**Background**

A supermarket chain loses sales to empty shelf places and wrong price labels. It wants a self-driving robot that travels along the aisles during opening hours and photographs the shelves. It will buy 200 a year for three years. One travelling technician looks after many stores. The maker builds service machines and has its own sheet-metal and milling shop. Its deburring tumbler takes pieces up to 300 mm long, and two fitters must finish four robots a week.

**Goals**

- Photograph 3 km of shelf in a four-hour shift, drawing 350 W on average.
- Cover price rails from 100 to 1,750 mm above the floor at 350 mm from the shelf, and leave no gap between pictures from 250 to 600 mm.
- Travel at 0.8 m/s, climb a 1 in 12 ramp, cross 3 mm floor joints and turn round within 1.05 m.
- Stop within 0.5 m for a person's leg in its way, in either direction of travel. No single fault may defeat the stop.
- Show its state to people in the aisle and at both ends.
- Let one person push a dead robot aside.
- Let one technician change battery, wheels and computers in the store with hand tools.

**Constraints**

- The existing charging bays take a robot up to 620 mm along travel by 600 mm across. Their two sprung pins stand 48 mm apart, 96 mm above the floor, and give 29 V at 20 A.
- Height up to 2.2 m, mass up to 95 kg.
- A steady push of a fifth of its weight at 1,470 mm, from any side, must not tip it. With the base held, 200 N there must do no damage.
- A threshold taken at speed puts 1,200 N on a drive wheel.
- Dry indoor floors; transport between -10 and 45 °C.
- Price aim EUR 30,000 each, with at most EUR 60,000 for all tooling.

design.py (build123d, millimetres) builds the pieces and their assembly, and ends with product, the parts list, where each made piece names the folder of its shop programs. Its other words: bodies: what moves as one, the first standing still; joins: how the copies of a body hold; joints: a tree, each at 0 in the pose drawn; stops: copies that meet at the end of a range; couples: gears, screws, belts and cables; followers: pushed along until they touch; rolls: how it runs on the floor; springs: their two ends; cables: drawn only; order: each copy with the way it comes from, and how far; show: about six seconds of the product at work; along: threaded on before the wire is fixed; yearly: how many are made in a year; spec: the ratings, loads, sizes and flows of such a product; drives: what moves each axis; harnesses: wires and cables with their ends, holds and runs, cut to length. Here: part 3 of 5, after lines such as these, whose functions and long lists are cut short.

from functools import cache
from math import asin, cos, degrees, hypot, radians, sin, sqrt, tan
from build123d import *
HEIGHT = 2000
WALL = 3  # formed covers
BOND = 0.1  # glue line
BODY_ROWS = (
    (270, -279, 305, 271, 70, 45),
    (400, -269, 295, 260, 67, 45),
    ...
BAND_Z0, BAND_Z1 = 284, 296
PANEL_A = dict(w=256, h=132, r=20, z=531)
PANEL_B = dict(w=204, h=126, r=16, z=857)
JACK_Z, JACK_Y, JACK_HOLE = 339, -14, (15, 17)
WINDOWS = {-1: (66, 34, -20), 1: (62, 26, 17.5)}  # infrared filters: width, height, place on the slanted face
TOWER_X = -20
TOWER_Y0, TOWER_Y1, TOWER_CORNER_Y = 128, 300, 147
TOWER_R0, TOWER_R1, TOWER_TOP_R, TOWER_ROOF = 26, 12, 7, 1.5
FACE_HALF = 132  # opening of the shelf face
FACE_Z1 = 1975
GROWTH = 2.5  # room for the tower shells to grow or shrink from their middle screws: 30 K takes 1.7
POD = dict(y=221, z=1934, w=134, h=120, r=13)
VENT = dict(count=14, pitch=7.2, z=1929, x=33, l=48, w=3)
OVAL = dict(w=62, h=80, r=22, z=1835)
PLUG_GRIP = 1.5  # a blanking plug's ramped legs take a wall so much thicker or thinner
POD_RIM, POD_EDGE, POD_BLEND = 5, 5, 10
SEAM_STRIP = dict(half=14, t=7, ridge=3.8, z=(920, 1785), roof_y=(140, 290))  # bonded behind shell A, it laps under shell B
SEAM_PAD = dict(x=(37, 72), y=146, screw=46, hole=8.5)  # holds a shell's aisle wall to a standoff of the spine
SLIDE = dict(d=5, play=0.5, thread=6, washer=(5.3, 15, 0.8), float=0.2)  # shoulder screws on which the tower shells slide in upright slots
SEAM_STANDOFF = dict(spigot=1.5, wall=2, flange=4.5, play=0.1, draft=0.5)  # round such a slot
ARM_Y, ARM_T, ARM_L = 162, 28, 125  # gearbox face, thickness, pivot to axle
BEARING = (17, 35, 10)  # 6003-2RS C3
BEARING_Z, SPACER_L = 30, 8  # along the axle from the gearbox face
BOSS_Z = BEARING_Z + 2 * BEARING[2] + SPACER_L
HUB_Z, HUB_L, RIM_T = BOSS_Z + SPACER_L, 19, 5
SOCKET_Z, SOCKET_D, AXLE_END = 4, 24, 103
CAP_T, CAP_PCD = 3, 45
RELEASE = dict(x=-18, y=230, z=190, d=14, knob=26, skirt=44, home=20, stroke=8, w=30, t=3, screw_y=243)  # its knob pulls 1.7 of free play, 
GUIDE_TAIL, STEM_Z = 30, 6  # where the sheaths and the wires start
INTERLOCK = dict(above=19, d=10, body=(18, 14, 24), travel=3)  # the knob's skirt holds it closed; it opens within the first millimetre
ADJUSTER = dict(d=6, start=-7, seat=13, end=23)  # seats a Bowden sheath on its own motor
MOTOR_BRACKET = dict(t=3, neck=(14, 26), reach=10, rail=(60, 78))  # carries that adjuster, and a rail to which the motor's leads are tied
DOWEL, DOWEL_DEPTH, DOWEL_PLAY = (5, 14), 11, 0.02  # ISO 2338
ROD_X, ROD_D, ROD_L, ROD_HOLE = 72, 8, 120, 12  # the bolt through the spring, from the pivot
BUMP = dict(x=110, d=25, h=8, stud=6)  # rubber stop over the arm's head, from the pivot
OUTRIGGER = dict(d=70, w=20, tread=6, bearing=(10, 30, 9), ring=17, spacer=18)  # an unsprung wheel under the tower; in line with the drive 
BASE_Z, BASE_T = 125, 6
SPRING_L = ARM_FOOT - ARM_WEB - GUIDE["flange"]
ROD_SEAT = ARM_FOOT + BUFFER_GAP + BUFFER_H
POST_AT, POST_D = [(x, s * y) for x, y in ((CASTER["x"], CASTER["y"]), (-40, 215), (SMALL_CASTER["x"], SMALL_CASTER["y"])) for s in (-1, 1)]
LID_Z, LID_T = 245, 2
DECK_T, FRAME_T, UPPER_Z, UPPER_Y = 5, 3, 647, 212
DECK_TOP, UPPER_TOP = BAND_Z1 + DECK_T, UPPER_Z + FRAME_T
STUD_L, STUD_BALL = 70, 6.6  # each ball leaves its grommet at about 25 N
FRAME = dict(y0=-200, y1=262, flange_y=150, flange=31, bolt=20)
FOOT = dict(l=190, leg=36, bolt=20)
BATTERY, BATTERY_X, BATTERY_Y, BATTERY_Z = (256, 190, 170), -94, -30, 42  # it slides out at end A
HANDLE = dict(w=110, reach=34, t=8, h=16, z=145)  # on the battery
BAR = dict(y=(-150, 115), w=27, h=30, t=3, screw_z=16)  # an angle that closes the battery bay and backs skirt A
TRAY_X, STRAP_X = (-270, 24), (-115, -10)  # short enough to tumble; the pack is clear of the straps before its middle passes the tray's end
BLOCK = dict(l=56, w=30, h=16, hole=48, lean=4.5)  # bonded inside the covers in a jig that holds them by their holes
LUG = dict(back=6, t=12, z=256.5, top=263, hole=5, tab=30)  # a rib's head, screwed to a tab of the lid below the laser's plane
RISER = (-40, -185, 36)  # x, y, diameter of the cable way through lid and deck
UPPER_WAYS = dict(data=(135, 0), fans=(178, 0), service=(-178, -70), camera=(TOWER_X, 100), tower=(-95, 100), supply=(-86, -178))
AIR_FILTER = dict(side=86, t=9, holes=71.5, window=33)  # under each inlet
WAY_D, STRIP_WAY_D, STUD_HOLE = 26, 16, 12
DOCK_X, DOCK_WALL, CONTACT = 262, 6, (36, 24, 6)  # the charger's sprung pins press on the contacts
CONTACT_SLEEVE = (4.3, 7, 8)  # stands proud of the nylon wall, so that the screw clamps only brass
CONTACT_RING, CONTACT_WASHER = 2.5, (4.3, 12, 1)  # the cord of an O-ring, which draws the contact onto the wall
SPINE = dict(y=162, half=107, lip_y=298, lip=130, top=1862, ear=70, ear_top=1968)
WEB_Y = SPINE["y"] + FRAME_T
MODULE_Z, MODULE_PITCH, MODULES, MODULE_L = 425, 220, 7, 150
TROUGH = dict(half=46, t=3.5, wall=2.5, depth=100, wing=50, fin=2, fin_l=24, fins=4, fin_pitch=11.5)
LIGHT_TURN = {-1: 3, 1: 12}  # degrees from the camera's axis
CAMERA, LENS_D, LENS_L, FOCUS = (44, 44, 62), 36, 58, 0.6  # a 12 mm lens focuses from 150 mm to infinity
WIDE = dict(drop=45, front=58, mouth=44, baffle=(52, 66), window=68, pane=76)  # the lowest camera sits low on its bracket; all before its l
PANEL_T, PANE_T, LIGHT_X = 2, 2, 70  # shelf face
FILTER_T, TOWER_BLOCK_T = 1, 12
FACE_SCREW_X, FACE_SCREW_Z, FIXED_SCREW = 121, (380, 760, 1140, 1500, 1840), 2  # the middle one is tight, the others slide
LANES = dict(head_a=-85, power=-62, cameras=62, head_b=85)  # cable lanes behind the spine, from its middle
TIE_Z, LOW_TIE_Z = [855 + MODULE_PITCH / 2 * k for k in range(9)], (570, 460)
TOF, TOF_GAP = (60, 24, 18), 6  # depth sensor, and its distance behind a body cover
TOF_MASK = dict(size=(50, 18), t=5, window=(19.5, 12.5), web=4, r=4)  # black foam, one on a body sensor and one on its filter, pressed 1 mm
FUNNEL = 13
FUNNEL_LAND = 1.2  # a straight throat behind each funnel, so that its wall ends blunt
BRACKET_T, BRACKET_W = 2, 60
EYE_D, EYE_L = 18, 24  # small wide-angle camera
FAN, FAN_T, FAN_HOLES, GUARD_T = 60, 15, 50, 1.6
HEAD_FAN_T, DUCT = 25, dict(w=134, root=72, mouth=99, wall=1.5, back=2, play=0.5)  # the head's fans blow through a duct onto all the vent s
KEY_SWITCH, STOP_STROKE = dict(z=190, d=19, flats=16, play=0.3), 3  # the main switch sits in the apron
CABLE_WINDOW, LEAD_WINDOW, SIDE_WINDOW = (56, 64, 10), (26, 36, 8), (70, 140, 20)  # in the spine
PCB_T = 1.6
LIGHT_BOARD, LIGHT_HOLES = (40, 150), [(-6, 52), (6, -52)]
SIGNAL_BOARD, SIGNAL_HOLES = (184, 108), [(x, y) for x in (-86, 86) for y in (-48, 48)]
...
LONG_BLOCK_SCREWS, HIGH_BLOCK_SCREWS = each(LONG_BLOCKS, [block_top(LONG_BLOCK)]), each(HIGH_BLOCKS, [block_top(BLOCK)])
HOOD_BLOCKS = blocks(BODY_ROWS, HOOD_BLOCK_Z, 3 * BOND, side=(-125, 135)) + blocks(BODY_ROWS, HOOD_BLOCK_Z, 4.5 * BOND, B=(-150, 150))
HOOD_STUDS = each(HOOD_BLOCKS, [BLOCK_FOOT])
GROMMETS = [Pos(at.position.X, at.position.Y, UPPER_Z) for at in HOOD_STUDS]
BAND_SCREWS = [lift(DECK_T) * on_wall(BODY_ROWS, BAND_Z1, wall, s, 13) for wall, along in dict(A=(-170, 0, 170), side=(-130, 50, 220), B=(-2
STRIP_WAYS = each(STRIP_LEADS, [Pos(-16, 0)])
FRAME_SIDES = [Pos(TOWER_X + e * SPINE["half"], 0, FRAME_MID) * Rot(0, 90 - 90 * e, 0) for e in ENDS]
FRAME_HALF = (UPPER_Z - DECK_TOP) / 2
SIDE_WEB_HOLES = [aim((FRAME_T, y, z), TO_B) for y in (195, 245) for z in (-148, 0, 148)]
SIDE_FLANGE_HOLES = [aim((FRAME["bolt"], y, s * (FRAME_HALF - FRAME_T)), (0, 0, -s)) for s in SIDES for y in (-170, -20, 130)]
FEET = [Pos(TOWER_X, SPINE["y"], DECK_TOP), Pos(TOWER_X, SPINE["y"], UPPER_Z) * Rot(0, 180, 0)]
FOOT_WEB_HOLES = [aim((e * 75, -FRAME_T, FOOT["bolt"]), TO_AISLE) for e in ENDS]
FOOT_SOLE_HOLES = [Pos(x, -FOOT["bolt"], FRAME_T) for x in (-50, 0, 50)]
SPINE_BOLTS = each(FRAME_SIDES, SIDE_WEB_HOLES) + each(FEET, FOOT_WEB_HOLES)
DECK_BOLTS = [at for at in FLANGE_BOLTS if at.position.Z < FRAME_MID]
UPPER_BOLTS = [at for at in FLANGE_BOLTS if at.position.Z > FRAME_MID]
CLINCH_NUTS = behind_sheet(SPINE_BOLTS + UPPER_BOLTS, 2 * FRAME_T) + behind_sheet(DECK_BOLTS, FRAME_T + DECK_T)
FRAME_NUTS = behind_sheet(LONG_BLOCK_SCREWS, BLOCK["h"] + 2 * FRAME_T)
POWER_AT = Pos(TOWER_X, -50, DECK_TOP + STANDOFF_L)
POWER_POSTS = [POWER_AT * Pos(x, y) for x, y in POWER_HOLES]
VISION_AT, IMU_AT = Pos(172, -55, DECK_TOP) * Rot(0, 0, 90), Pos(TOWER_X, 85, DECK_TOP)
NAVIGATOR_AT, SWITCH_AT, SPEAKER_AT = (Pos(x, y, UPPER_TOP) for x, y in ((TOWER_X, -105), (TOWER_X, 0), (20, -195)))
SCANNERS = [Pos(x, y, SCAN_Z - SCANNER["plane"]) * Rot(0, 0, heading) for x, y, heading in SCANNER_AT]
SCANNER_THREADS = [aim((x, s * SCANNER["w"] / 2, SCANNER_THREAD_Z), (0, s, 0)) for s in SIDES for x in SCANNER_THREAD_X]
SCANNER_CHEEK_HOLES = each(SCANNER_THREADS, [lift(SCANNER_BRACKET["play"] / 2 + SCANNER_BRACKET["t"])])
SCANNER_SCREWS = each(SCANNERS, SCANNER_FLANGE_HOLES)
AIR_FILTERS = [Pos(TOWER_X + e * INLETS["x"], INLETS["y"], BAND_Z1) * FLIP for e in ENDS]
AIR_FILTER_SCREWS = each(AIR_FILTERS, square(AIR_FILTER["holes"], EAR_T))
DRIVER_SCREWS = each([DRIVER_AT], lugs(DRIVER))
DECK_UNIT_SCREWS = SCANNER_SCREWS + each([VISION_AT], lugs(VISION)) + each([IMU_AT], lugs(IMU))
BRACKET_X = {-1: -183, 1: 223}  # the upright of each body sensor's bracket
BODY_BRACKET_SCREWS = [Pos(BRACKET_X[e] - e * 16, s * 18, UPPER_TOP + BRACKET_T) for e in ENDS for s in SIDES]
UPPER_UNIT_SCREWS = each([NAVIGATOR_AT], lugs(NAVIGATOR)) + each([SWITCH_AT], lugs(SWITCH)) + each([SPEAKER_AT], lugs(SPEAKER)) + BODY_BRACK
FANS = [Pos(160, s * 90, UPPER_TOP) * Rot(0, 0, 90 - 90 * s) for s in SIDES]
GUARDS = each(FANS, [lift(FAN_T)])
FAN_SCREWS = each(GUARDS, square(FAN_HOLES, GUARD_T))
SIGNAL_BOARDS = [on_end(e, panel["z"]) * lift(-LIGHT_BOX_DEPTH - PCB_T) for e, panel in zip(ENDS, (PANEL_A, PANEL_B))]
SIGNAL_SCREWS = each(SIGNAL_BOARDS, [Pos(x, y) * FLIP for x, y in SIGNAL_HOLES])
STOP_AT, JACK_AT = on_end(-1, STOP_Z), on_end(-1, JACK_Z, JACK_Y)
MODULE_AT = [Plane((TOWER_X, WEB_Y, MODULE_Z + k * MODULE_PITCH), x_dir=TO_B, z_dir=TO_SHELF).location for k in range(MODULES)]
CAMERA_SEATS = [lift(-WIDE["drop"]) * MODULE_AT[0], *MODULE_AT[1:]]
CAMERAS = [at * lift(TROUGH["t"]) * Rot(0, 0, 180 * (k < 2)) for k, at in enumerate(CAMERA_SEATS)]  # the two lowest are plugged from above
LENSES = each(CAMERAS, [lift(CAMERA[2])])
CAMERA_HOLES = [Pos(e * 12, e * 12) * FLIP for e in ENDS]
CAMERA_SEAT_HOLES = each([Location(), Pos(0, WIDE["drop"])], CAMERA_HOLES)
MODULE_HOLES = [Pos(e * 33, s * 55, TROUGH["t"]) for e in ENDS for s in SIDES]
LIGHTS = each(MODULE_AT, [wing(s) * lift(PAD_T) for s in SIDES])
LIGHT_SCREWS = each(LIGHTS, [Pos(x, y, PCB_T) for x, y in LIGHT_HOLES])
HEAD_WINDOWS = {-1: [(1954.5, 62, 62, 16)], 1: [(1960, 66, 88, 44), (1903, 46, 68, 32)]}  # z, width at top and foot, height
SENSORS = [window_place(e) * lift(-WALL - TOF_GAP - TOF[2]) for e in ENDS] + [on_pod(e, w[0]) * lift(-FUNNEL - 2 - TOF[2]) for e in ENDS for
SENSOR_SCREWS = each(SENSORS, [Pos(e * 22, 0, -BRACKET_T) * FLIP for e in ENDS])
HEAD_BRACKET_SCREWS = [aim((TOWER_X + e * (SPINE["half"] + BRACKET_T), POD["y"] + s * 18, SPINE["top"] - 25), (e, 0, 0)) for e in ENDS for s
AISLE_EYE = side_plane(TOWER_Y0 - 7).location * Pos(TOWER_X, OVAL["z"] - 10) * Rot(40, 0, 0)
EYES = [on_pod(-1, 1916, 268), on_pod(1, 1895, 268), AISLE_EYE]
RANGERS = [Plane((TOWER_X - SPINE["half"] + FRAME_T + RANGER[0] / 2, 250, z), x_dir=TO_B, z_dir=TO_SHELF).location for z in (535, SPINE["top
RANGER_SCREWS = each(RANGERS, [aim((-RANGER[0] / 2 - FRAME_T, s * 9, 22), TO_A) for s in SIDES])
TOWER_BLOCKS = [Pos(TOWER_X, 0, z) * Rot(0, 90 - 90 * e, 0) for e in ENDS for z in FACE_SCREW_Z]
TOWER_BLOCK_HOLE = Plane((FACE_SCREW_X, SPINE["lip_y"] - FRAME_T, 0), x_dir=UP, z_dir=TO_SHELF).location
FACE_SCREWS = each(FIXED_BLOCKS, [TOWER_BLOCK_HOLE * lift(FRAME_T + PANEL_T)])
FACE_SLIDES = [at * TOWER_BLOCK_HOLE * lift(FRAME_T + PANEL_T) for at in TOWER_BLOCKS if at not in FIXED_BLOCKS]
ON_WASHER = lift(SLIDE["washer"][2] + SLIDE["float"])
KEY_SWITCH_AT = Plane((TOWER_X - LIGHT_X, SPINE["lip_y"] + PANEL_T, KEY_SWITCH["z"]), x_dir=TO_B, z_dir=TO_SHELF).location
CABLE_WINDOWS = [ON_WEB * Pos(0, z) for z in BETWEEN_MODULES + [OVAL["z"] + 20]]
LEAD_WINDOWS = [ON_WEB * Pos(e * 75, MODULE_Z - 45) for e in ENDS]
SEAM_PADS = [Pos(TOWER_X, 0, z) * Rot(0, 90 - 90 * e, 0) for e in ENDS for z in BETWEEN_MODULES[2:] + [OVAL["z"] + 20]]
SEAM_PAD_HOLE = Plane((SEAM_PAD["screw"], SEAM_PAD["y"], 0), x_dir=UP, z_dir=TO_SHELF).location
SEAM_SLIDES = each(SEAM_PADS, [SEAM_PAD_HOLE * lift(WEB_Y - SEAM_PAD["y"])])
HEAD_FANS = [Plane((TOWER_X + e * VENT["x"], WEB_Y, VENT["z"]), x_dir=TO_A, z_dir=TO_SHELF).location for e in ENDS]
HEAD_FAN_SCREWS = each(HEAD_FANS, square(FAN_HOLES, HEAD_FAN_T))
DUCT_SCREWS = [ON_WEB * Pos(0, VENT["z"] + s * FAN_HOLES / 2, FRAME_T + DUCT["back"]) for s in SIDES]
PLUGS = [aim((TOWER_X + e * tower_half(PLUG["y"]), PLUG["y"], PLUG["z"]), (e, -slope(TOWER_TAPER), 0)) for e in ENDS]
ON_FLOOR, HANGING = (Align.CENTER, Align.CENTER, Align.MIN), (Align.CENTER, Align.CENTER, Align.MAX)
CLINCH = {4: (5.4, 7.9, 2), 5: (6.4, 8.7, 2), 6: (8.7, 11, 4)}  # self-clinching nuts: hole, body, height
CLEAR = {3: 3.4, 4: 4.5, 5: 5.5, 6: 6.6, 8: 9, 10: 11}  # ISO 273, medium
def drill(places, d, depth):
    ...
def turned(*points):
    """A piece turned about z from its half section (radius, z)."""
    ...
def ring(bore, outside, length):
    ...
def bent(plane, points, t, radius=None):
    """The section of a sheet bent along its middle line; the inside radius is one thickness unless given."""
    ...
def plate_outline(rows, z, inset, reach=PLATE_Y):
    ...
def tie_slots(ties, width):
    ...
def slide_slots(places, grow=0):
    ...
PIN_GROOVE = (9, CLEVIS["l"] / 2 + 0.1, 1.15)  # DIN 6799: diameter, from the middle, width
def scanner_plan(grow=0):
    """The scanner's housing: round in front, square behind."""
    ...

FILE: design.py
def make_upper_deck():
    with BuildPart() as p:
        extrude(plate_outline(BODY_ROWS, UPPER_Z, WALL + 3, UPPER_Y), FRAME_T, dir=UP)
        with BuildSketch(Plane.XY.offset(UPPER_Z)):
            with Locations((TOWER_X, SPINE["y"] - 2 + 60)):
                RectangleRounded(304, 120, 6)
        extrude(amount=FRAME_T, mode=Mode.SUBTRACT)
        drill([Pos(x, y, UPPER_TOP) for x, y in UPPER_WAYS.values()], WAY_D, FRAME_T)
        drill(FANS, FAN - 4, FRAME_T)
        drill(each(GROMMETS, [FLIP]), STUD_HOLE, FRAME_T)
        drill(UPPER_BOLTS, CLINCH[6][0], 10)
        drill(HIGH_BLOCK_SCREWS, CLINCH[5][0], BLOCK["h"] + FRAME_T)
        drill(LONG_BLOCK_SCREWS, CLEAR[6], BLOCK["h"] + FRAME_T)
        drill(UPPER_UNIT_SCREWS, CLINCH[4][0], 10)
        drill(FAN_SCREWS, 3, 20)
    return p.part


def make_frame_side():
    t, h, (y0, y1) = FRAME_T, FRAME_HALF - FRAME_T / 2, (FRAME["y0"], FRAME["y1"])
    with BuildPart() as p:
        extrude(bent(side_plane(y0), [(FRAME["flange"], -h), (t / 2, -h), (t / 2, h), (FRAME["flange"], h)], t), y1 - y0, dir=TO_SHELF)
        with BuildSketch(Plane.YZ):
            with Locations((-20, 0)):
                RectangleRounded(280, 270, 30)
            with Locations([(FRAME["flange_y"] + 100, s * FRAME_HALF) for s in SIDES]):
                Rectangle(200, 6 * t)
        extrude(amount=40, mode=Mode.SUBTRACT)
        drill(SIDE_WEB_HOLES + SIDE_FLANGE_HOLES, CLEAR[6], t)
        drill(each([FRAME_SIDES[0].inverse()], FRAME_NUTS), CLINCH[5][0], t)
        drill([FRAME_SIDES[0].inverse() * SCANNER_SCREWS[2]], CLEAR[5], SCANNER_BRACKET["t"] + DECK_T + t)  # room for that screw's tip
    return p.part


def make_tower_foot():
    t = FRAME_T
    with BuildPart() as p:
        extrude(bent(Plane.YZ, [(-FOOT["leg"], t / 2), (-t / 2, t / 2), (-t / 2, FOOT["leg"])], t), FOOT["l"] / 2, both=True)
        drill(FOOT_WEB_HOLES + FOOT_SOLE_HOLES, CLEAR[6], t)
    return p.part


def behind(sensor, along=0, x=None):
    """x, z on the middle line of the sheet behind a sensor: along its height, or where that line reaches x."""
    a, b = ((sensor * Pos(0, v, -BRACKET_T / 2)).position for v in (along, along + 1))
    return (a.X, a.Z) if x is None else (x, a.Z + (b.Z - a.Z) * (x - a.X) / (b.X - a.X))


def sensor_bracket(y, points):
    with BuildPart() as p:
        extrude(bent(side_plane(y), points, BRACKET_T), BRACKET_W / 2, both=True)
        drill(SENSOR_SCREWS, CLEAR[3], BRACKET_T)
        drill(BODY_BRACKET_SCREWS + HEAD_BRACKET_SCREWS, CLEAR[4], BRACKET_T)
    return p.part


def make_sensor_bracket_a():
    x, z = BRACKET_X[-1], UPPER_TOP + BRACKET_T / 2
    return sensor_bracket(0, [(x + 26, z), (x, z), behind(SENSORS[0], x=x), behind(SENSORS[0], 12)])


def make_sensor_bracket_b():
    x, z = BRACKET_X[1], UPPER_TOP + BRACKET_T / 2
    return sensor_bracket(0, [(x - 26, z), (x, z), behind(SENSORS[1], x=x), behind(SENSORS[1], 12)])


def make_head_bracket_a():
    x = TOWER_X - SPINE["half"] - BRACKET_T / 2
    return sensor_bracket(POD["y"], [(x, SPINE["top"] - 40), behind(SENSORS[2], x=x), behind(SENSORS[2], 10)])


def make_head_bracket_b():
    x, top = TOWER_X + SPINE["half"] + BRACKET_T / 2, behind(SENSORS[3], 12)
    return sensor_bracket(POD["y"], [(x, SPINE["top"] - 40), behind(SENSORS[4], x=x), behind(SENSORS[4], x=top[0]), top])


def light_box(end):
    """Carries a signal board behind its diffuser; the flange is bonded to the cover and forms the diffuser's ledge."""
    panel = PANEL_A if end < 0 else PANEL_B
    back = Plane(on_end(end, panel["z"]) * lift(-LIGHT_BOX_DEPTH))
    size = dict(panel, z=0)
    with BuildPart() as flange:
        extrude(opening(back, **size, grow=11), 50)
        add(body_skin(WALL + 3), mode=Mode.SUBTRACT)
    with BuildPart() as p:
        extrude(opening(back, **size, grow=-2), 50)
        add(flange.part)
        add(body_skin(WALL + BOND), mode=Mode.INTERSECT)
        extrude(opening(back.offset(2.5), **size, grow=-4.5), 50, mode=Mode.SUBTRACT)
        extrude(opening(back, SIGNAL_BOARD[0] - 22, SIGNAL_BOARD[1] - 8, 4, 0), 2.5, mode=Mode.SUBTRACT)
        bosses = [back.location * Pos(x, y) for x, y in SIGNAL_HOLES]
        with Locations(*bosses):
            Cylinder(4, 10, align=ON_FLOOR)
        drill(each(bosses, [FLIP]), 2.3, 10)
    return p.part


def make_light_box_a():
    return light_box(-1)


def make_light_box_b():
    return light_box(1)


def sensor_filter(end):
    with BuildPart() as p:
        with BuildSketch():
            RectangleRounded(*WINDOWS[end][:2], 2)
        extrude(amount=FILTER_T)
    return p.part


def make_filter_a():
    return sensor_filter(-1)


def make_filter_b():
    return sensor_filter(1)


def make_sensor_mask():
    with BuildPart() as p:
        with BuildSketch():
            RectangleRounded(*TOF_MASK["size"], TOF_MASK["r"])
            with GridLocations(TOF_MASK["window"][0] + TOF_MASK["web"], 0, 2, 1):
                RectangleRounded(*TOF_MASK["window"], TOF_MASK["r"] / 2, mode=Mode.SUBTRACT)
        extrude(amount=TOF_MASK["t"])
    return p.part


def board(size, holes, t=PCB_T):
    with BuildPart() as p:
        with BuildSketch():
            Rectangle(*size)
            with Locations(holes):
                Circle(1.6, mode=Mode.SUBTRACT)
        extrude(amount=t)
    return p.part


def make_power_board():
    with BuildPart() as p:
        add(board(POWER_BOARD, POWER_HOLES))
        drill([Pos(*POWER_SOCKETS["dock"][1], PCB_T) * Pos(x, DOCK_PEGS["y"]) for x in DOCK_PEGS["x"]], DOCK_PEGS["d"], PCB_T)
    return p.part


def make_signal_board():
    return board(SIGNAL_BOARD, SIGNAL_HOLES)


def make_thermal_pad():
    return board(LIGHT_BOARD, LIGHT_HOLES, PAD_T)


def make_light_board():
    return board(LIGHT_BOARD, LIGHT_HOLES)


# ================================================================ tower
def make_spine():
    t, y0, y1, a = FRAME_T, SPINE["y"] + FRAME_T / 2, SPINE["lip_y"] - FRAME_T / 2, SPINE["half"] - FRAME_T / 2
    web = Plane((TOWER_X, WEB_Y, 0), x_dir=TO_B, z_dir=TO_AISLE)
    with BuildPart() as p:
        extrude(bent(Plane((TOWER_X, 0, DECK_TOP)), [(-SPINE["lip"], y1), (-a, y1), (-a, y0), (a, y0), (a, y1), (SPINE["lip"], y1)], t), SPINE["top"] - DECK_TOP, dir=UP)
        with BuildSketch(web):
            with Locations((0, SPINE["top"])):
                RectangleRounded(2 * SPINE["ear"], 2 * (SPINE["ear_top"] - SPINE["top"]), 6)
        extrude(amount=t)
        with BuildSketch(web):
            with Locations([(0, at.position.Z) for at in CAMERA_SEATS]):
                RectangleRounded(40, 40, 5)  # air for each camera's back
            for windows, size in ((CABLE_WINDOWS, CABLE_WINDOW), (LEAD_WINDOWS, LEAD_WINDOW)):
                with Locations([(at.position.X - TOWER_X, at.position.Z) for at in windows]):
                    RectangleRounded(*size)
            add(tie_slots([(u, z, 90) for u in LANES.values() for z in TIE_Z] + [(LANES["power"], z, 90) for z in LOW_TIE_Z], 3.5))
        extrude(amount=t, mode=Mode.SUBTRACT)
        with BuildSketch(end_plane(TOWER_X)):
            with Locations([((y0 + y1) / 2, at.position.Z) for at in MODULE_AT[2:]]):
                RectangleRounded(*SIDE_WINDOW)  # lighter above the frame
        extrude(amount=SPINE["half"], both=True, mode=Mode.SUBTRACT)
        drill(HEAD_FANS, FAN - 4, t)
        extrude(slide_slots(SEAM_SLIDES, SEAM_STANDOFF["spigot"] + SEAM_STANDOFF["play"]), -t, mode=Mode.SUBTRACT)
        extrude(slide_slots(FACE_SLIDES), -PANEL_T - t, mode=Mode.SUBTRACT)
        drill(SPINE_BOLTS, CLINCH[6][0], 2 * t)
        drill(FACE_SCREWS, CLEAR[4], 6)
        drill(each(MODULE_AT, MODULE_HOLES) + HEAD_BRACKET_SCREWS, CLINCH[4][0], 8)
        drill(RANGER_SCREWS, CLEAR[3], t)
        drill(HEAD_FAN_SCREWS + DUCT_SCREWS, 3, HEAD_FAN_T + t)
    return p.part


def bracket_section():
    """Corners (x, z) of the extrusion: a trough for the camera, and two finned seats for the lights."""
    half, t, reach, fin = TROUGH["half"], TROUGH["t"], TROUGH["wing"] / 2, TROUGH["fin"]
    sides = []
    for s in SIDES:
        local = [(-reach, 0), (reach, 0)]
        for k in range(TROUGH["fins"]):
            x = reach - k * TROUGH["fin_pitch"]
            local += [(x, -t)] * (k > 0) + [(x, -t - TROUGH["fin_l"]), (x - fin, -t - TROUGH["fin_l"]), (x - fin, -t)]
        seat = [(wing(s) * Pos(s * x, 0, z)).position for x, z in local]
        root = seat[-1].Z - (abs(seat[-1].X) - half) * slope(LIGHT_TURN[s])
        sides.append([(s * (half - TROUGH["wall"]), t), *[(v.X, v.Z) for v in seat], (s * half, root), (s * half, 0)])
    return sides[0] + sides[1][::-1]


def make_camera_bracket():
    with BuildPart() as p:
        with BuildSketch(side_plane(0)):
            Polygon(*bracket_section(), align=None)
        extrude(amount=MODULE_L / 2, both=True)
        drill(MODULE_HOLES, CLEAR[4], TROUGH["t"])
        drill(CAMERA_SEAT_HOLES, CLEAR[3], TROUGH["t"])
        drill([wing(s) * Pos(x, y) for s in SIDES for x, y in LIGHT_HOLES], 3, TROUGH["t"])
    return p.part


def tower_block_outline():
    with BuildSketch() as s:
        add(Pos(-TOWER_X, 0) * tower_plan(WALL + BOND))
        with Locations((FACE_SCREW_X - 8, SPINE["lip_y"] - FRAME_T)):
            Rectangle(50, 28, align=(Align.MIN, Align.MAX), mode=Mode.INTERSECT)
    return s.sketch


def make_tower_block():
    with BuildPart() as p:
        extrude(tower_block_outline(), TOWER_BLOCK_T / 2, both=True)
        drill([TOWER_BLOCK_HOLE], 5, 12)
    return p.part


def seam_pad_outline():
    x0, x1 = SEAM_PAD["x"]
    with BuildSketch() as s:
        add(Pos(-TOWER_X, 0) * tower_plan(WALL + BOND))
        with Locations((x0, SEAM_PAD["y"])):
            Rectangle(x1 - x0, 30, align=(Align.MIN, Align.MAX), mode=Mode.INTERSECT)
    return s.sketch


def make_seam_pad():
    with BuildPart() as p:
        extrude(seam_pad_outline(), TOWER_BLOCK_T / 2, both=True)
        drill([SEAM_PAD_HOLE], 5, SEAM_PAD["hole"])
    return p.part


def make_seam_standoff():
    """Its spigot stands in the spine's web, its flange is bonded to it, and a seam pad slides on its foot."""
    wall, draft, seat = SEAM_STANDOFF["wall"], SEAM_STANDOFF["draft"], [lift(SPINE["y"] - SEAM_PAD["y"])]
    with BuildPart() as p:
        extrude(slide_slots(seat, SEAM_STANDOFF["spigot"]), FRAME_T - 0.5, taper=4 * draft)
        extrude(slide_slots(each(seat, [FLIP]), SEAM_STANDOFF["flange"]), wall, taper=4 * draft)
        extrude(slide_slots(each(seat, [FLIP]), wall), SPINE["y"] - SEAM_PAD["y"], taper=draft)
        fillet(p.faces().filter_by(Axis.Z).sort_by(Axis.Z)[1].inner_wires()[0].edges(), wall / 2)
        extrude(slide_slots(each(seat, [lift(FRAME_T) * FLIP])), WEB_Y - SEAM_PAD["y"], taper=-draft, mode=Mode.SUBTRACT)
    return p.part


def strip_section(ridge):
    half, t = SEAM_STRIP["half"], SEAM_STRIP["t"]
    return [(0, 0), (half, half * slope(ridge)), (half, t), (-half, t), (-half, half * slope(ridge))]


def lap_strip(ridge, ends):
    with BuildPart() as p:
        with BuildSketch(Plane.XY.offset(ends[0])):
            Polygon(*strip_section(ridge), align=None)
        extrude(amount=ends[1] - ends[0])
    return p.part


def make_seam_strip():
    return lap_strip(SEAM_STRIP["ridge"], SEAM_STRIP["z"])


def make_roof_strip():
    return lap_strip(TOWER_ROOF, SEAM_STRIP["roof_y"])


def make_fan_duct():
    """It spreads from the two fans to the field of vent slots, and ends a hair short of the shells."""
    def passage(inset, start):
        with BuildPart() as part:
            loft([opening(side_plane(y), DUCT["w"], DUCT[h], 5, VENT["z"], TOWER_X, -inset) for y, h in ((start, "root"), (SPINE["y"] - 4, "root"), (TOWER_Y0 + 12, "mouth"), (TOWER_Y0, "mouth"))], ruled=True)
        return part.part

    outside, inside = passage(0, SPINE["y"]), passage(DUCT["wall"], SPINE["y"] - DUCT["back"])
    with BuildPart() as p:
        add(outside)
        add(inside, mode=Mode.SUBTRACT)
        extrude(tower_plan(WALL + DUCT["play"], VENT["z"]), DUCT["mouth"], both=True, mode=Mode.INTERSECT)
        drill(HEAD_FANS, FAN - 4, FRAME_T + DUCT["back"])
        drill(HEAD_FAN_SCREWS, CLEAR[4], HEAD_FAN_T + FRAME_T + DUCT["back"])
        drill(DUCT_SCREWS, CLEAR[3], DUCT["back"])
    return p.part


def key_switch_section(play=0):
    with BuildSketch() as s:
        Circle((KEY_SWITCH["d"] + play) / 2)
        Rectangle(KEY_SWITCH["flats"] + play, 30, mode=Mode.INTERSECT)
    return s.sketch


def make_shelf_face():
    top = FACE_Z1 - GROWTH
    with BuildPart() as p:
        with BuildSketch(Plane((TOWER_X, SPINE["lip_y"], 0), x_dir=TO_B, z_dir=TO_AISLE)):
            with Locations((0, (top + BAND_Z0) / 2)):
                RectangleRounded(2 * FACE_HALF - 2, top - BAND_Z0, 7)
            with Locations([(0, at.position.Z) for at in MODULE_AT]), GridLocations(2 * LIGHT_X, 0, 2, 1):
                RectangleRounded(44, MODULE_L - 10, 8, mode=Mode.SUBTRACT)
            for k, at in enumerate(CAMERA_SEATS):
                with Locations((0, at.position.Z)):
                    Circle(LENS_D / 2 + 1 if k else WIDE["window"] / 2, mode=Mode.SUBTRACT)
            with Locations([(at.position.X - TOWER_X, at.position.Z) for at in RANGERS]):
                RectangleRounded(*RANGER[:2], 5, mode=Mode.SUBTRACT)
        extrude(amount=-PANEL_T)
        drill(FACE_SCREWS, CLEAR[4], PANEL_T)
        extrude(slide_slots(FACE_SLIDES), -PANEL_T, mode=Mode.SUBTRACT)
    return p.part


def make_light_pane():
    with BuildPart() as p:
        with BuildSketch():
            RectangleRounded(60, MODULE_L + 4, 6)
        extrude(amount=PANE_T)
    return p.part


def make_camera_pane():
    with BuildPart() as p:
        Cylinder(LENS_D / 2 + 8, PANE_T, align=ON_FLOOR)
    return p.part


def make_wide_pane():
    with BuildPart() as p:
        Cylinder(WIDE["pane"] / 2, PANE_T, align=ON_FLOOR)
    return p.part


BAFFLE_T = 10  # foam between lens and pane keeps the lights out of the camera


def make_lens_baffle():
    return ring(LENS_D - 6, LENS_D + 10, BAFFLE_T)


def make_wide_baffle():
    return ring(*WIDE["baffle"], BAFFLE_T)


def funnel(place, top, foot, h, depth, grow, land=0):
    with BuildPart() as p:
        for z, (a, b, c) in ((0, (top, foot, h)), (-depth, (min(top - 6, 46), min(foot - 6, 50), min(h - 3, 18)) if depth > 6 else (top - 12, foot - 12, h - 12))):
            with BuildSketch(Plane(place * lift(z))) as s:
                a, b, c = (v / 2 + grow for v in (a, b, c))
                Polygon((-b, -c), (b, -c), (a, c), (-a, c), align=None)
                fillet(s.vertices(), 2 + grow)
        loft()
        throat, *_, front = p.faces().sort_by(Plane(place).location.z_axis)
        extrude(front, 2)
        if land:
            extrude(throat, land)
    return p.part


def bezel(end):
    """A black face with a rim that is bonded into the pod, a funnel for each depth sensor and a seat for the small camera."""
    hollows = [(on_pod(end, z), *size, FUNNEL) for z, *size in HEAD_WINDOWS[end]]
    dish = [(on_pod(end, 1915, POD["y"] - 10), 76, 76, 48)] * (end < 0)
    eye = EYES[end > 0]
    with BuildPart() as room:
        extrude(pod_outline(end, 120, POD_RIM + 2.3), 60)
        add(before_pod(end, 2.5), mode=Mode.SUBTRACT)
    with BuildPart() as p:
        extrude(pod_outline(end, 120, POD_RIM + BOND), 60)
        add(Pos(-end * 9, 0) * before_pod(end), mode=Mode.INTERSECT)
        add(room.part, mode=Mode.SUBTRACT)
        add([funnel(*h, 2.5, FUNNEL_LAND) for h in hollows] + [funnel(*h, 6, 2.5) for h in dish])
        with Locations(eye):
            Cylinder(EYE_D / 2 + 2, 10, align=HANGING)
        add([before_pod(end)] + [funnel(*h, 0, FUNNEL_LAND) for h in hollows] + [funnel(*h, 4, 0) for h in dish], mode=Mode.SUBTRACT)
        drill([eye], EYE_D + 2 * BOND, 12)
    return p.part


def make_bezel_a():
    return bezel(-1)


def make_bezel_b():
    return bezel(1)


def make_aisle_camera_mount():
    """An oval plate, flush in the tower, with a cowl that tips its camera down; a flange behind it is bonded to shell A."""
    def layer(outer, inner, grow):
        with BuildPart() as part:
            extrude(tower_plan(outer, OVAL["z"] - 60), 120, dir=UP)
            extrude(tower_plan(inner, OVAL["z"] - 60), 120, dir=UP, mode=Mode.SUBTRACT)
            extrude(oval_opening(grow), 50, dir=TO_AISLE, mode=Mode.INTERSECT)
        return part.part

    plate, flange = layer(0, WALL + 1, -0.6), layer(WALL + BOND, WALL + 2, 4)
    with BuildPart() as p:
        with Locations(AISLE_EYE):
            Cylinder(17, 45, align=HANGING)
        fillet(p.edges().filter_by(GeomType.CIRCLE).sort_by(Axis.Y)[0], 2)
        add(block(y0=TOWER_Y0 + 10), mode=Mode.SUBTRACT)
        add([plate, flange])
        drill([AISLE_EYE], EYE_D + 2 * BOND, 50)
    return p.part


# ================================================================ bought parts, to their outside sizes
def mouth(by, at, out=UP):
    return Plane(at, x_dir=TO_SHELF if out[0] else TO_B, z_dir=out).location


def socketed(name, unit):
    with BuildPart() as p:
        add(unit)
        for socket in SOCKETS[name].values():
            with Locations(mouth(*socket)):
                Box(*MOUTH[socket[0]], align=HANGING, mode=Mode.SUBTRACT)
    return p.part


def lugged_box(size, fins=0):
    with BuildPart() as p:
        with BuildSketch():
            RectangleRounded(*size[:2], 3)
        extrude(amount=size[2])
        Box(size[0] + 4 * EAR - 2, size[1] - 10, EAR_T, align=ON_FLOOR)
        drill(lugs(size), CLEAR[4], EAR_T)
        if fins:
            with Locations(lift(EAR_T + 2)), GridLocations((size[0] - 20) / fins, size[1], fins, 2):
                Box((size[0] - 20) / fins * 0.6, 14, size[2], align=ON_FLOOR, mode=Mode.SUBTRACT)
    return p.part


def make_battery():
    with BuildPart() as p:
        Box(*BATTERY, align=ON_FLOOR)
        fillet(p.edges(), 5)
        with BuildSketch(Plane((-BATTERY[0] / 2, 0, HANDLE["z"]))):
            RectangleRounded(2 * HANDLE["reach"], HANDLE["w"], 2 * HANDLE["t"])
            offset(amount=-HANDLE["t"], mode=Mode.SUBTRACT)
        extrude(amount=HANDLE["h"] / 2, both=True)
    return p.part


def make_laser_scanner():
    h, top, r = SCANNER["h"], SCANNER["top"], SCANNER["head"] / 2
    with BuildPart() as p:
        extrude(scanner_plan(), h)
        add(turned((0, h), (SCANNER["neck"] / 2, h), (r, top - SCANNER["cap"]), (r, top - 1), (r - 1, top), (0, top)))
        drill(SCANNER_THREADS, 5, SCANNER_THREAD_L)
        sockets = [mouth(*socket) for socket in SOCKETS["Laser scanner"].values()]
        drill(sockets, M12_SOCKET["thread"], M12_SOCKET["depth"])
        with Locations(*sockets):
            Cylinder(M12_SOCKET["insert"] / 2, M12_SOCKET["depth"], align=HANGING)
    return p.part


def make_camera():
    with BuildPart() as p:
        with BuildSketch():
            RectangleRounded(*CAMERA[:2], 3)
        extrude(amount=CAMERA[2])
        with Locations([(e * CAMERA[0] / 2, 0, z) for e in ENDS for z in range(8, 40, 6)]):
            Box(8, CAMERA[1], 3, mode=Mode.SUBTRACT)  # heat sink
        drill(CAMERA_HOLES, 3, 7)
        drill([lift(CAMERA[2])], 25.4, 8)  # C mount
    return p.part


def lens_barrel(*front):
    r, cell = LENS_D / 2, LENS_L - 20
    return turned((10, -4), (12.7, -4), (12.7, 0), (r + 2, 0), (r + 2, 26), (r, 28), *front, (13, cell + 12 + FOCUS), (14.05, cell + 12 + FOCUS), (14.05, cell - 12 - FOCUS), (10, cell - 12 - FOCUS))


def make_lens_barrel():
    return lens_barrel((LENS_D / 2, LENS_L), (13, LENS_L))


def make_wide_lens_barrel():
    r = WIDE["front"] / 2
    return lens_barrel((LENS_D / 2, LENS_L - 18), (r, LENS_L - 8), (r, LENS_L), (WIDE["mouth"] / 2, LENS_L), (13, LENS_L - 6.5))


def make_focus_cell():
    cell = LENS_L - 20
    return turned((0, cell - 12), (14, cell - 12), (14, cell + 12), (11, cell + 12), (6, cell + 14), (0, cell + 15))


def make_depth_sensor():
    with BuildPart() as p:
        with BuildSketch():
            RectangleRounded(*TOF[:2], 3)
        extrude(amount=TOF[2])
        drill([Pos(e * 11, 0, TOF[2]) for e in ENDS], 11, 1.5)
        drill([Pos(e * 22, 0) * FLIP for e in ENDS], 3, 8)
    return p.part


def make_eye_camera():
    with BuildPart() as p:
        Cylinder(EYE_D / 2, EYE_L, align=HANGING)
        Cylinder(EYE_D / 2 + 2.5, 4, align=ON_FLOOR)
        with Locations(lift(-0.5)):
            Sphere(EYE_D / 2 - 0.5)
    return p.part


def make_shelf_ranger():
    with BuildPart() as p:
        Box(*RANGER, align=ON_FLOOR)
        drill([Pos(0, s * 7, RANGER[2]) for s in SIDES], 11, 2)
        drill([aim((-RANGER[0] / 2, s * 9, 22), TO_A) for s in SIDES], 3, 8)
    return p.part


def fan(t):
    with BuildPart() as p:
        with BuildSketch():
            RectangleRounded(FAN, FAN, 4)
            Circle(FAN / 2 - 2, mode=Mode.SUBTRACT)
            Circle(13)
            with PolarLocations(20, 7):
                Rectangle(18, 4, rotation=15)
        extrude(amount=t)
        drill(square(FAN_HOLES, t), CLEAR[3], t)
    return p.part


def make_air_filter():
    """Frame and snap-off grid; the mat between them is left out"""
    side, t, holes, window = AIR_FILTER.values()
    with BuildPart() as p:
        with BuildSketch():
            Circle(side / 2 - 2)
            with Locations(*square(window + 3)):
                Rectangle(window, window, mode=Mode.SUBTRACT)
        extrude(amount=t)
        with BuildSketch():
            RectangleRounded(side, side, 5)
            Circle(side / 2 - 3, mode=Mode.SUBTRACT)
        extrude(amount=t)
        drill(square(holes, t), 9, t - EAR_T)
        drill(square(holes, t), CLEAR[4], t)
    return p.part


def make_fan_guard():
    with BuildPart() as p:
        with BuildSketch():
            for r in (27, 20, 13):
                Circle(r)
                Circle(r - GUARD_T, mode=Mode.SUBTRACT)
            for turn in (45, 135):
                Rectangle(FAN_HOLES * sqrt(2), GUARD_T, rotation=turn)
            with Locations(*square(FAN_HOLES)):
                Circle(3.5)
        extrude(amount=GUARD_T)
        drill(square(FAN_HOLES, GUARD_T), CLEAR[3], GUARD_T)
    return p.part


def make_stop_button():
    floor = -5 - STOP_STROKE
    return turned((0, -42), (10.9, -42), (10.9, 0), (17, 0), (17, 2), (13, 4), (8.05, 4), (8.05, -2), (9.05, -2), (9.05, floor), (0, floor))


def make_stop_button_cap():
    return turned((0, -5), (9, -5), (9, -2), (8, -2), (8, 4 + STOP_STROKE), (13, 4 + STOP_STROKE), (13, 11), (9, 14), (0, 15))


def make_key_switch():
    with BuildPart() as p:
        extrude(key_switch_section(), -26)
        add(turned((0, 0), (11, 0), (11, 1.5), (9.5, 3), (0, 3)))
        add(turned((0, 3), (6.05, 3), (6.05, -11.95), (7.05, -11.95), (7.05, -14.05), (0, -14.05)), mode=Mode.SUBTRACT)
    return p.part


def make_key_switch_barrel():
    with BuildPart() as p:
        add(turned((0, 3), (6, 3), (6, -12), (7, -12), (7, -14), (0, -14)))
        with Locations(lift(3)):
            Box(2, 7, 12, align=HANGING, mode=Mode.SUBTRACT)
    return p.part

def make_release_guide():
    r, nose = RELEASE["d"] / 2, RELEASE["home"] - 0.5
    return turned((0, -GUIDE_TAIL), (r, -GUIDE_TAIL), (r, 0), (r + 2, 0), (r + 2, 3), (6, 3), (6, nose), (3.05, nose), (3.05, STEM_Z + 3 + RELEASE["stroke"]), (4.05, STEM_Z + 3 + RELEASE["stroke"]), (4.05, STEM_Z), (0, STEM_Z))


def make_release_knob():
    r, skirt, z = RELEASE["knob"] / 2, RELEASE["skirt"] / 2, RELEASE["home"]
    return turned((0, STEM_Z), (4, STEM_Z), (4, STEM_Z + 3), (3, STEM_Z + 3), (3, z), (skirt, z), (skirt, z + 3), (6, z + 5), (6, z + 22), (r, z + 27), (r, z + 32), (r - 3, z + 34), (0, z + 34))


def make_interlock_switch():
    t, top = RELEASE["t"], RELEASE["home"] - 7
    with BuildPart() as p:
        with Locations(lift(-t)):
            Box(*INTERLOCK["body"], align=HANGING)
        add(turned((0, -t), (INTERLOCK["d"] / 2, -t), (INTERLOCK["d"] / 2, top), (2.55, top), (2.55, 2 + INTERLOCK["travel"]), (3.55, 2 + INTERLOCK["travel"]), (3.55, -1), (0, -1)))
    return p.part


def make_interlock_plunger():
    return turned((0, 0), (3.5, 0), (3.5, 2), (2.5, 2), (2.5, RELEASE["home"] - 1), (1.5, RELEASE["home"]), (0, RELEASE["home"]))


def make_cable_adjuster():
    d, start, seat, end = ADJUSTER.values()
    return turned((1.2, start), (d / 2, start), (d / 2, seat - 2), (4.5, seat - 2), (4.5, end), (2.7, end), (2.7, seat), (1.2, seat))


def make_contact_ring():
    with BuildPart() as p:
        Torus((CONTACT_SLEEVE[1] + CONTACT_RING) / 2, CONTACT_RING / 2)
    return p.part


def make_service_socket():
    with BuildPart() as p:
        Box(JACK_HOLE[0] + 3, JACK_HOLE[1] + 3, 1, align=ON_FLOOR)
        with BuildSketch():
            RectangleRounded(JACK_HOLE[0] - 0.2, JACK_HOLE[1] - 0.6, 3.5)
        extrude(amount=-28)
        with Locations(lift(-WALL - 0.2)):
            Box(JACK_HOLE[0] + 1, 6, 2, align=HANGING)
        with Locations(lift(1)):
            Box(11.8, 9, 14, align=HANGING, mode=Mode.SUBTRACT)
    return p.part


def blanking_plug(size, wall):
    """Its legs spring out behind the wall, and their ramp bears on the hole's edge at any thickness within the grip."""
    r, head, barb = size["hole"] / 2, size["d"] / 2, -wall - PLUG_GRIP
    return turned((0, 3), (head - 2, 2.6), (head, 1), (head, 0), (r - 0.6, 0), (r - 0.6, PLUG_GRIP - wall), (r + 0.6, barb), (r - 1, barb - 4), (r - 2, barb - 4), (r - 2, 0), (0, 0))


def make_aerial():
    return turned((0, 0), (5, 0), (5, 25), (3.5, 105), (2, 108), (0, 108))


def make_ball_stud():
    r, z = STUD_BALL / 2, STUD_L
    return turned((0, -8), (2.5, -8), (2.5, 0), (5, 0), (5, z), (2.9, z), (2.9, z + 7), (r, z + 8.2), (r, z + 9.5), (2, z + 12), (0, z + 12))


def make_bump_stop():
    r, h = BUMP["d"] / 2, BUMP["h"]
    return turned((0, BASE_T + 4), (BUMP["stud"] / 2, BASE_T + 4), (BUMP["stud"] / 2, 0), (r, 0), (r, -h), (0, -h))


def dowel():
    r, length = DOWEL[0] / 2, DOWEL[1]
    return turned((0, 0), (r - 0.5, 0), (r, 0.5), (r, length - 0.5), (r - 0.5, length), (0, length))


def make_spring_bolt():
    """ISO 4017."""
    with BuildPart() as p:
        with BuildSketch():
            RegularPolygon(6.5, 6, major_radius=False)
        extrude(amount=5.3)
        add(turned((0, 0), (ROD_D / 2, 0), (ROD_D / 2, 1 - ROD_L), (ROD_D / 2 - 1, -ROD_L), (0, -ROD_L)))
    return p.part


def grommet(hole, t, wall=1.5):
    r = hole / 2
    return turned((r - wall, -2), (r, -2), (r + 0.6, 0), (r, 0), (r, t), (r + 2, t), (r + 2, t + 2), (r - wall, t + 2))


def window_grommet(w, h, r, wall=1.5):
    with BuildPart() as p:
        for z, t, grow in ((-wall, wall, 0.6), (0, FRAME_T, 0), (FRAME_T, wall, 2)):
            extrude(opening(Plane.XY.offset(z), w, h, r, 0, grow=grow), t)
        extrude(opening(Plane.XY, w, h, r, 0, grow=-wall), 10, both=True, mode=Mode.SUBTRACT)
    return p.part


def make_standoff():
    with BuildPart() as p:
        with BuildSketch():
            RegularPolygon(2.75, 6, major_radius=False)
        extrude(amount=-STANDOFF_L)
        Cylinder(1.5, STANDOFF_L + 5, align=HANGING)
        drill(HOME, 3, 7)
    return p.part


def make_e_clip():
    with BuildPart() as p:
        add(ring(9, 18.5, 1.1))
        with Locations((7, 0)):
            Box(14, 7.6, 3, mode=Mode.SUBTRACT)
    return p.part


def screw(name):
    """ISO 4762 and ISO 7380 socket screws, and pan-head tapping screws."""
    kind, size = name.split()
    d, length = map(float, size.lstrip("M").split("x"))
    if kind == "ISO4762":
        r, h = {5: 8.5, 6: 10, 8: 13}[d] / 2, d
        head = [(r, 0), (r, 0.9 * h), (0.9 * r, h)]
    else:
        r, h = (5.5 if kind == "TAPPING" else (1.9 if d < 6 else 1.75) * d) / 2, 2.4 if kind == "TAPPING" else 0.55 * d
        head = [(r, 0), (r, 0.15 * h), (0.9 * r, 0.4 * h), (0.7 * r, 0.72 * h), (0.45 * r, h)]
    with BuildPart() as p:
        add(turned((0, -length), (0.38 * d, -length), (d / 2, 0.12 * d - length), (d / 2, 0), *head, (0, h)))
        with BuildSketch(Plane.XY.offset(h)):
            RegularPolygon((0.39 if kind == "ISO4762" else 0.31) * d, 6, major_radius=False)
        extrude(amount=-0.55 * h, mode=Mode.SUBTRACT)
    return p.part


def shoulder_screw(grip):
    """M4; its shoulder seats on the insert, and leaves washer and sheet free to slide."""
    r, length = SLIDE["d"] / 2, grip + ON_WASHER.position.Z
    tip = -length - SLIDE["thread"]
    with BuildPart() as p:
        add(turned((0, tip), (1.5, tip), (2, tip + 0.5), (2, -length), (r, -length), (r, 0), (4.5, 0), (4.5, 2), (4, 2.5), (0, 2.5)))
        with BuildSketch(Plane.XY.offset(2.5)):
            RegularPolygon(1.25, 6, major_radius=False)
        extrude(amount=-2, mode=Mode.SUBTRACT)
    return p.part


def thin_nut(d, flats, h):
    with BuildPart() as p:
        with BuildSketch():
            RegularPolygon(flats / 2, 6, major_radius=False)
            Circle(d / 2, mode=Mode.SUBTRACT)
        extrude(amount=h)
    return p.part


def lock_nut(d):
    """ISO 7040."""
    flats, h, top = {8: (13, 6.8, 9.2), 12: (18, 10.8, 14.4)}[d]
    with BuildPart() as p:
        with BuildSketch():
            RegularPolygon(flats / 2, 6, major_radius=False)
        extrude(amount=h)
        with Locations(lift(h)):
            Cone(0.47 * flats, 0.4 * flats, top - h, align=ON_FLOOR)
        drill([lift(top)], d, top)
    return p.part


def insert(d, length):
    return turned((d / 2, 0), (d / 2 + 0.5, 0), (d / 2 + 0.5, -length), (d / 2, -length))


def clinch_nut(d):
    hole, body, h = CLINCH[d]
    return turned((d / 2, -0.9), (hole / 2, -0.9), (hole / 2, 0), (body / 2, 0), (body / 2, h), (d / 2, h))


# ================================================================ the copies of each piece
PANE_Z = SPINE["lip_y"] - PANE_T - WEB_Y
PLACES = {
    "Base plate": HOME,
    "Cover A": HOME,
    "Side cover": HOME,
    "Cover B": HOME,
    "Hood": HOME,
    "Tower shell A": HOME,
    "Tower shell B": HOME,
    "Skirt A": HOME,
    "Side skirt": HOME,
    "Skirt B": HOME,
    "Diffuser A": HOME,
    "Diffuser B": HOME,
    "Light band A": HOME,
    "Side light band": HOME,
    "Light band B": HOME,
    "Bezel A": HOME,
    "Bezel B": HOME,
    "Dock block": HOME,
    "Light box A": HOME,
    "Light box B": HOME,
    "Aisle camera mount": HOME,
    "Filter A": [window_place(-1)],
    "Filter B": [window_place(1)],
    "Sensor mask": each([window_place(e) for e in ENDS], [FLIP]) + each(SENSORS[:2], [lift(TOF[2])]),
    "Cover block": LOW_BLOCKS + HIGH_BLOCKS + HOOD_BLOCKS,
    "Long cover block": LONG_BLOCKS,
    "Skirt rib A": RIBS["A"],
    "Side skirt rib": RIBS["side"],
    "Skirt rib B": RIBS["B"],
    "Tower block": TOWER_BLOCKS,
    "Seam pad": SEAM_PADS,
    "Seam standoff": each(SEAM_PADS, [SEAM_PAD_HOLE]),
    "Seam strip": [Pos(TOWER_X, TOWER_Y0 + WALL + 1.5 * BOND)],
    "Roof strip": [Pos(TOWER_X, 0, HEIGHT - WALL - 1.5 * BOND) * Rot(-90, 0, 0)],
    "Fan duct": HOME,
    "Swing arm": DRIVES[:1],
    "Shelf swing arm": DRIVES[1:],
    "Clevis": CLEVISES,
    "Pivot pin": PIVOTS,
    "Spring guide": RODS,
    "Spring": each(SPRING_TOPS, [lift(-SPRING_L)]),
    "Axle": DRIVES,
    "Key sleeve": each(DRIVES, [lift(SOCKET_Z)]),
    "Wheel hub": DRIVES,
    "Tyre": DRIVES,
    "Inner spacer": each(DRIVES, [lift(BEARING_Z + BEARING[2]), lift(BOSS_Z)]),
    "Bearing cap": each(DRIVES, [lift(BOSS_Z)]),
    "Caster block": each(CASTERS, [lift(BASE_Z)]),
    "Caster leg": each(SMALL_CASTERS, [lift(BASE_Z)]),
    "Outrigger bracket": HOME,
    "Outrigger spacer": [OUTRIGGER_SEAT],
    "Battery tray": [TRAY_AT],
    "Battery strap": [TRAY_AT * Pos(0, BATTERY_X - x) for x in STRAP_X],
    "Battery bar": HOME,
    "Bar block": BAR_BLOCKS,
    "Battery cushion": [BAR_AT * Pos(0, BATTERY_Y, BAR["h"] / 2 + BAR["t"]) * end_plane(0).location],
    "Release bracket": HOME,
    "Motor bracket": MOTORS[:1],
    "Shelf motor bracket": MOTORS[1:],
    "Lead bridge": HOME,
    "Scanner bracket": SCANNERS,
    "Post": POSTS,
    "Gap spacer": [Pos(x, y, LID_Z + LID_T) for x, y in POST_AT],
    "Dock contact": CONTACTS,
    "Base lid": HOME,
    "Deck": HOME,
    "Shelf face": HOME,
    "Apron": HOME,
    "Upper deck": HOME,
    "Spine": HOME,
    "Sensor bracket A": HOME,
    "Sensor bracket B": HOME,
    "Head bracket A": HOME,
    "Head bracket B": HOME,
    "Frame side": FRAME_SIDES,
    "Tower foot": FEET,
    "Camera bracket": MODULE_AT,
    "Light pane": each(MODULE_AT, [Pos(e * LIGHT_X, 0, PANE_Z) for e in ENDS]),
    "Camera pane": each(CAMERA_SEATS[1:], [lift(PANE_Z)]),
    "Wide pane": [CAMERA_SEATS[0] * lift(PANE_Z)],
    "Lens baffle": each(LENSES[1:], [lift(LENS_L)]),
    "Wide baffle": [LENSES[0] * lift(LENS_L)],
    "Thermal pad": each(LIGHTS, [lift(-PAD_T)]),
    "Power board": [POWER_AT],
    "Signal board": SIGNAL_BOARDS,
    "Light board": LIGHTS,
    "Gearbox": DRIVES,
    "Gearbox output": DRIVES,
    "Gearbox input": MOTORS,
    "Motor stator": MOTORS,
    "Motor rotor": MOTORS,
    "Motor brake": MOTORS,
    "Brake lever": LEVERS,
    "Motor encoder": MOTORS,
    "Bearing inner ring": BEARINGS,
    "Bearing outer ring": BEARINGS,
    "Key": each(DRIVES, [GEAR_KEY, HUB_KEY]),
    "Pivot bush": each(PIVOTS, [lift(ARM_T / 2), FLIP * lift(ARM_T / 2)]),
    "Pin clip": each(PIVOTS, [lift(PIN_GROOVE[1]), FLIP * lift(PIN_GROOVE[1])]),
    "Buffer": each(RODS, [lift(-ROD_SEAT)]),
    "Bump stop": BUMP_STOPS,
    "Spring bolt": each(RODS, [lift(-ROD_SEAT - 1.6) * FLIP]),
    "Rod washer": each(RODS, [lift(-ROD_SEAT) * FLIP]),
    "Rod nut": each(RODS, [lift(BASE_T)]),
    "Clevis dowel": each(DRIVE_DOWELS, [lift(-DOWEL[1])]),
    "Outrigger dowel": each(OUTRIGGER_DOWELS, [lift(-DOWEL[1])]),
    "Cover pin": COVER_PINS,
    "Axle washer": each(DRIVES, [lift(HUB_Z + HUB_L)]),
    "Axle nut": each(DRIVES, [lift(HUB_Z + HUB_L + 2.5)]),
    "Caster plate": CASTERS,
    "Caster fork": CASTERS,
    "Caster wheel": CASTER_WHEELS,
    "Caster tread": CASTER_WHEELS,
    "Small caster plate": SMALL_CASTERS,
    "Small caster fork": SMALL_CASTERS,
    "Small caster wheel": SMALL_CASTER_WHEELS,
    "Small caster tread": SMALL_CASTER_WHEELS,
    "Outrigger bearing": [OUTRIGGER_SEAT * lift(OUTRIGGER["spacer"])],
    "Outrigger wheel": [OUTRIGGER_AT],
    "Outrigger tread": [OUTRIGGER_AT],
    "Battery": [BATTERY_AT],
    "Motor driver": [DRIVER_AT],
    "Vision computer": [VISION_AT],
    "Navigation computer": [NAVIGATOR_AT],
    "Network switch": [SWITCH_AT],
    "Speaker": [SPEAKER_AT],
    "Inertial sensor": [IMU_AT],
    "Aerial": [NAVIGATOR_AT * Pos(e * 74, -32, NAVIGATOR[2]) for e in ENDS],
    "Laser scanner": SCANNERS,
    "Depth sensor": [at * Rot(0, 0, 180 * (at.position.X > 0)) for at in SENSORS],
    "Eye camera": EYES,
    "Shelf ranger": RANGERS,
    "Camera": CAMERAS,
    "Lens barrel": LENSES[1:],
    "Focus cell": LENSES[1:],
    "Wide lens barrel": LENSES[:1],
    "Wide focus cell": LENSES[:1],
    "Fan": FANS,
    "Head fan": HEAD_FANS,
    "Fan guard": GUARDS,
    "Air filter": AIR_FILTERS,
    "LED strip A": HOME,
    "Side LED strip": HOME,
    "LED strip B": HOME,
    "Stop button": [STOP_AT],
    "Stop button nut": [STOP_AT * lift(-WALL - BOND) * FLIP],
    "Stop button cap": [STOP_AT],
    "Key switch": [KEY_SWITCH_AT],
    "Key switch barrel": [KEY_SWITCH_AT],
    "Key switch nut": [KEY_SWITCH_AT * lift(-PANEL_T) * FLIP],
    "Release guide": [RELEASE_AT],
    "Release knob": [RELEASE_AT],
    "Release nut": [RELEASE_AT * lift(-RELEASE["t"]) * FLIP],
    "Release cap": [RELEASE_CAP_AT],
    "Interlock switch": [INTERLOCK_AT],
    "Interlock plunger": [INTERLOCK_AT],
    "Interlock nut": [INTERLOCK_AT],
    "Cable adjuster": ADJUSTERS,
    "Adjuster nut": ADJUSTERS,
    "Service socket": [JACK_AT],
    "Blanking plug": PLUGS,
    "Ball stud": HOOD_STUDS,
    "Grommet": GROMMETS,
    "Upper grommet": [Pos(x, y, UPPER_Z) for x, y in UPPER_WAYS.values()],
    "Lid grommet": [Pos(*RISER[:2], LID_Z)],
    "Base grommet": RELEASE_WAYS,
    "Deck grommet": [Pos(*RISER[:2], BAND_Z1)],
    "Strip grommet": [Pos(at.position.X, at.position.Y, BAND_Z1) for at in STRIP_WAYS],
    "Cable window grommet": CABLE_WINDOWS,
    "Lead window grommet": LEAD_WINDOWS,
    "Standoff": POWER_POSTS,
    "Clinch nut": CLINCH_NUTS,
    "Deck nut": behind_sheet(HIGH_BLOCK_SCREWS, BLOCK["h"] + FRAME_T),
    "Frame nut": FRAME_NUTS,
    "Lid nut": behind_sheet(SKIRT_SCREWS, LUG["t"] + LID_T) + behind_sheet(APRON_TABS, PANEL_T + LID_T),
    "Upper deck nut": [Pos(at.position.X, at.position.Y, UPPER_Z) * FLIP for at in UPPER_UNIT_SCREWS],
    "Spine nut": behind_sheet(each(MODULE_AT, MODULE_HOLES), TROUGH["t"] + FRAME_T) + behind_sheet(HEAD_BRACKET_SCREWS, BRACKET_T + FRAME_T),
    "Block insert": HOOD_STUDS,
    "Dock insert": each(DOCK_SCREWS, [lift(-BASE_T)]),
    "Tower insert": each(TOWER_BLOCKS, [TOWER_BLOCK_HOLE]) + each(SEAM_PADS, [SEAM_PAD_HOLE]),
    "Gearbox screw": each(DRIVES, GEAR_HOLES),
    "Motor screw": each(MOTOR_FACES, MOTOR_HOLES[:2]),
    "Motor bracket screw": each(MOTOR_FACES, each(MOTOR_HOLES[2:], [lift(MOTOR_BRACKET["t"])])),
    "Cap screw": each(DRIVES, each(CAP_HOLES, [lift(CAP_T)])),
    "Clevis screw": CLEVIS_SCREWS,
    "Caster screw": CASTER_SCREWS,
    "Strap screw": STRAP_SCREWS,
    "Small caster screw": SMALL_CASTER_SCREWS,
    "Leg screw": LEG_SCREWS,
    "Outrigger screw": OUTRIGGER_SCREWS,
    "Outrigger axle screw": [OUTRIGGER_AT * lift(OUTRIGGER["bearing"][2] / 2)],
    "Bar screw": BAR_SCREWS,
    "Bar block screw": each(BAR_BLOCKS, BAR_BLOCK_HOLES),
    "Post screw": each(POSTS, [lift(-BASE_T) * FLIP]),
    "Deck screw": [Pos(x, y, DECK_TOP) for x, y in POST_AT],
    "Driver screw": DRIVER_SCREWS,
    "Release screw": RELEASE_SCREWS,
    "Bridge screw": BRIDGE_SCREWS,
    "Apron screw": [*APRON_TABS, APRON_FOOT],
    "Dock screw": DOCK_SCREWS,
    "Contact sleeve": behind_sheet(CONTACTS, 0),
    "Contact ring": behind_sheet(CONTACTS, (DOCK_WALL + CONTACT_SLEEVE[2]) / 2),
    "Contact washer": behind_sheet(CONTACTS, CONTACT_SLEEVE[2]),
    "Contact lock washer": behind_sheet(CONTACTS, CONTACT_SLEEVE[2] + CONTACT_WASHER[2]),
    "Contact screw": behind_sheet(CONTACTS, CONTACT_SLEEVE[2] + 2 * CONTACT_WASHER[2]),
    "Skirt screw": SKIRT_SCREWS,
    "Band screw": BAND_SCREWS,
    "Spine bolt": SPINE_BOLTS,
    "Deck bolt": DECK_BOLTS,
    "Upper bolt": UPPER_BOLTS,
    "Deck unit screw": DECK_UNIT_SCREWS,
    "Scanner screw": each(SCANNERS, SCANNER_CHEEK_HOLES),
    "Filter screw": AIR_FILTER_SCREWS,
    "Upper unit screw": UPPER_UNIT_SCREWS,
    "Board screw": each(POWER_POSTS, [lift(PCB_T)]),
    "Fan screw": FAN_SCREWS,
    "Head fan screw": HEAD_FAN_SCREWS,
    "Duct screw": DUCT_SCREWS,
    "Signal screw": SIGNAL_SCREWS,
    "High cover screw": LONG_BLOCK_SCREWS + HIGH_BLOCK_SCREWS,
    "Module screw": each(MODULE_AT, MODULE_HOLES),
    "Camera screw": each(CAMERA_SEATS, CAMERA_HOLES),
    "Light screw": LIGHT_SCREWS,
    "Sensor screw": SENSOR_SCREWS,
    "Ranger screw": RANGER_SCREWS,
    "Head screw": HEAD_BRACKET_SCREWS,
    "Seam screw": each(SEAM_SLIDES, [ON_WASHER]),
    "Seam washer": SEAM_SLIDES,
    "Face screw": FACE_SCREWS,
    "Slide screw": each(FACE_SLIDES, [ON_WASHER]),
    "Slide washer": FACE_SLIDES,
}


def copies(name, piece):
    return [place * piece for place in PLACES[name]]


def every(name, share=0, of=1):
    """The names of a piece's copies, or one of so many equal shares of them."""
    count = len(PLACES[name]) // of
    return [f"{name}-{k + 1}" for k in range(share * count, (share + 1) * count)]


def pick(name, *numbers):
    return [f"{name}-{k}" for k in numbers]


def place_of(copy):
    name, _, k = copy.rpartition("-")
    return PLACES[name][int(k) - 1]


def xyz(v):
    return [round(c, 4) for c in (v.position if isinstance(v, Location) else v)]


def way_of(place, way=UP):
    return xyz((place * Pos(*way)).position - place.position)


def put(names, way=None, travel=40):
    return [{"put": [names] if isinstance(names, str) else names, **({"from": list(way), "travel": travel} if way else {})}]


def fit(names, travel=30, way=UP):
    """Steps that bring each copy in along its own axis."""
    steps = {}
    for name in [names] if isinstance(names, str) else names:
        steps.setdefault(tuple(way_of(place_of(name), way)), []).append(name)
    return [step for along, group in steps.items() for step in put(group, along, travel)]


def dogleg(names, rise, way, travel=60):
    """Screws that come in from the side, and then go down their own axis."""
    return [{"put": names, "path": [[rise * c for c in way_of(place_of(names[0]))], [travel * c for c in way]]}]
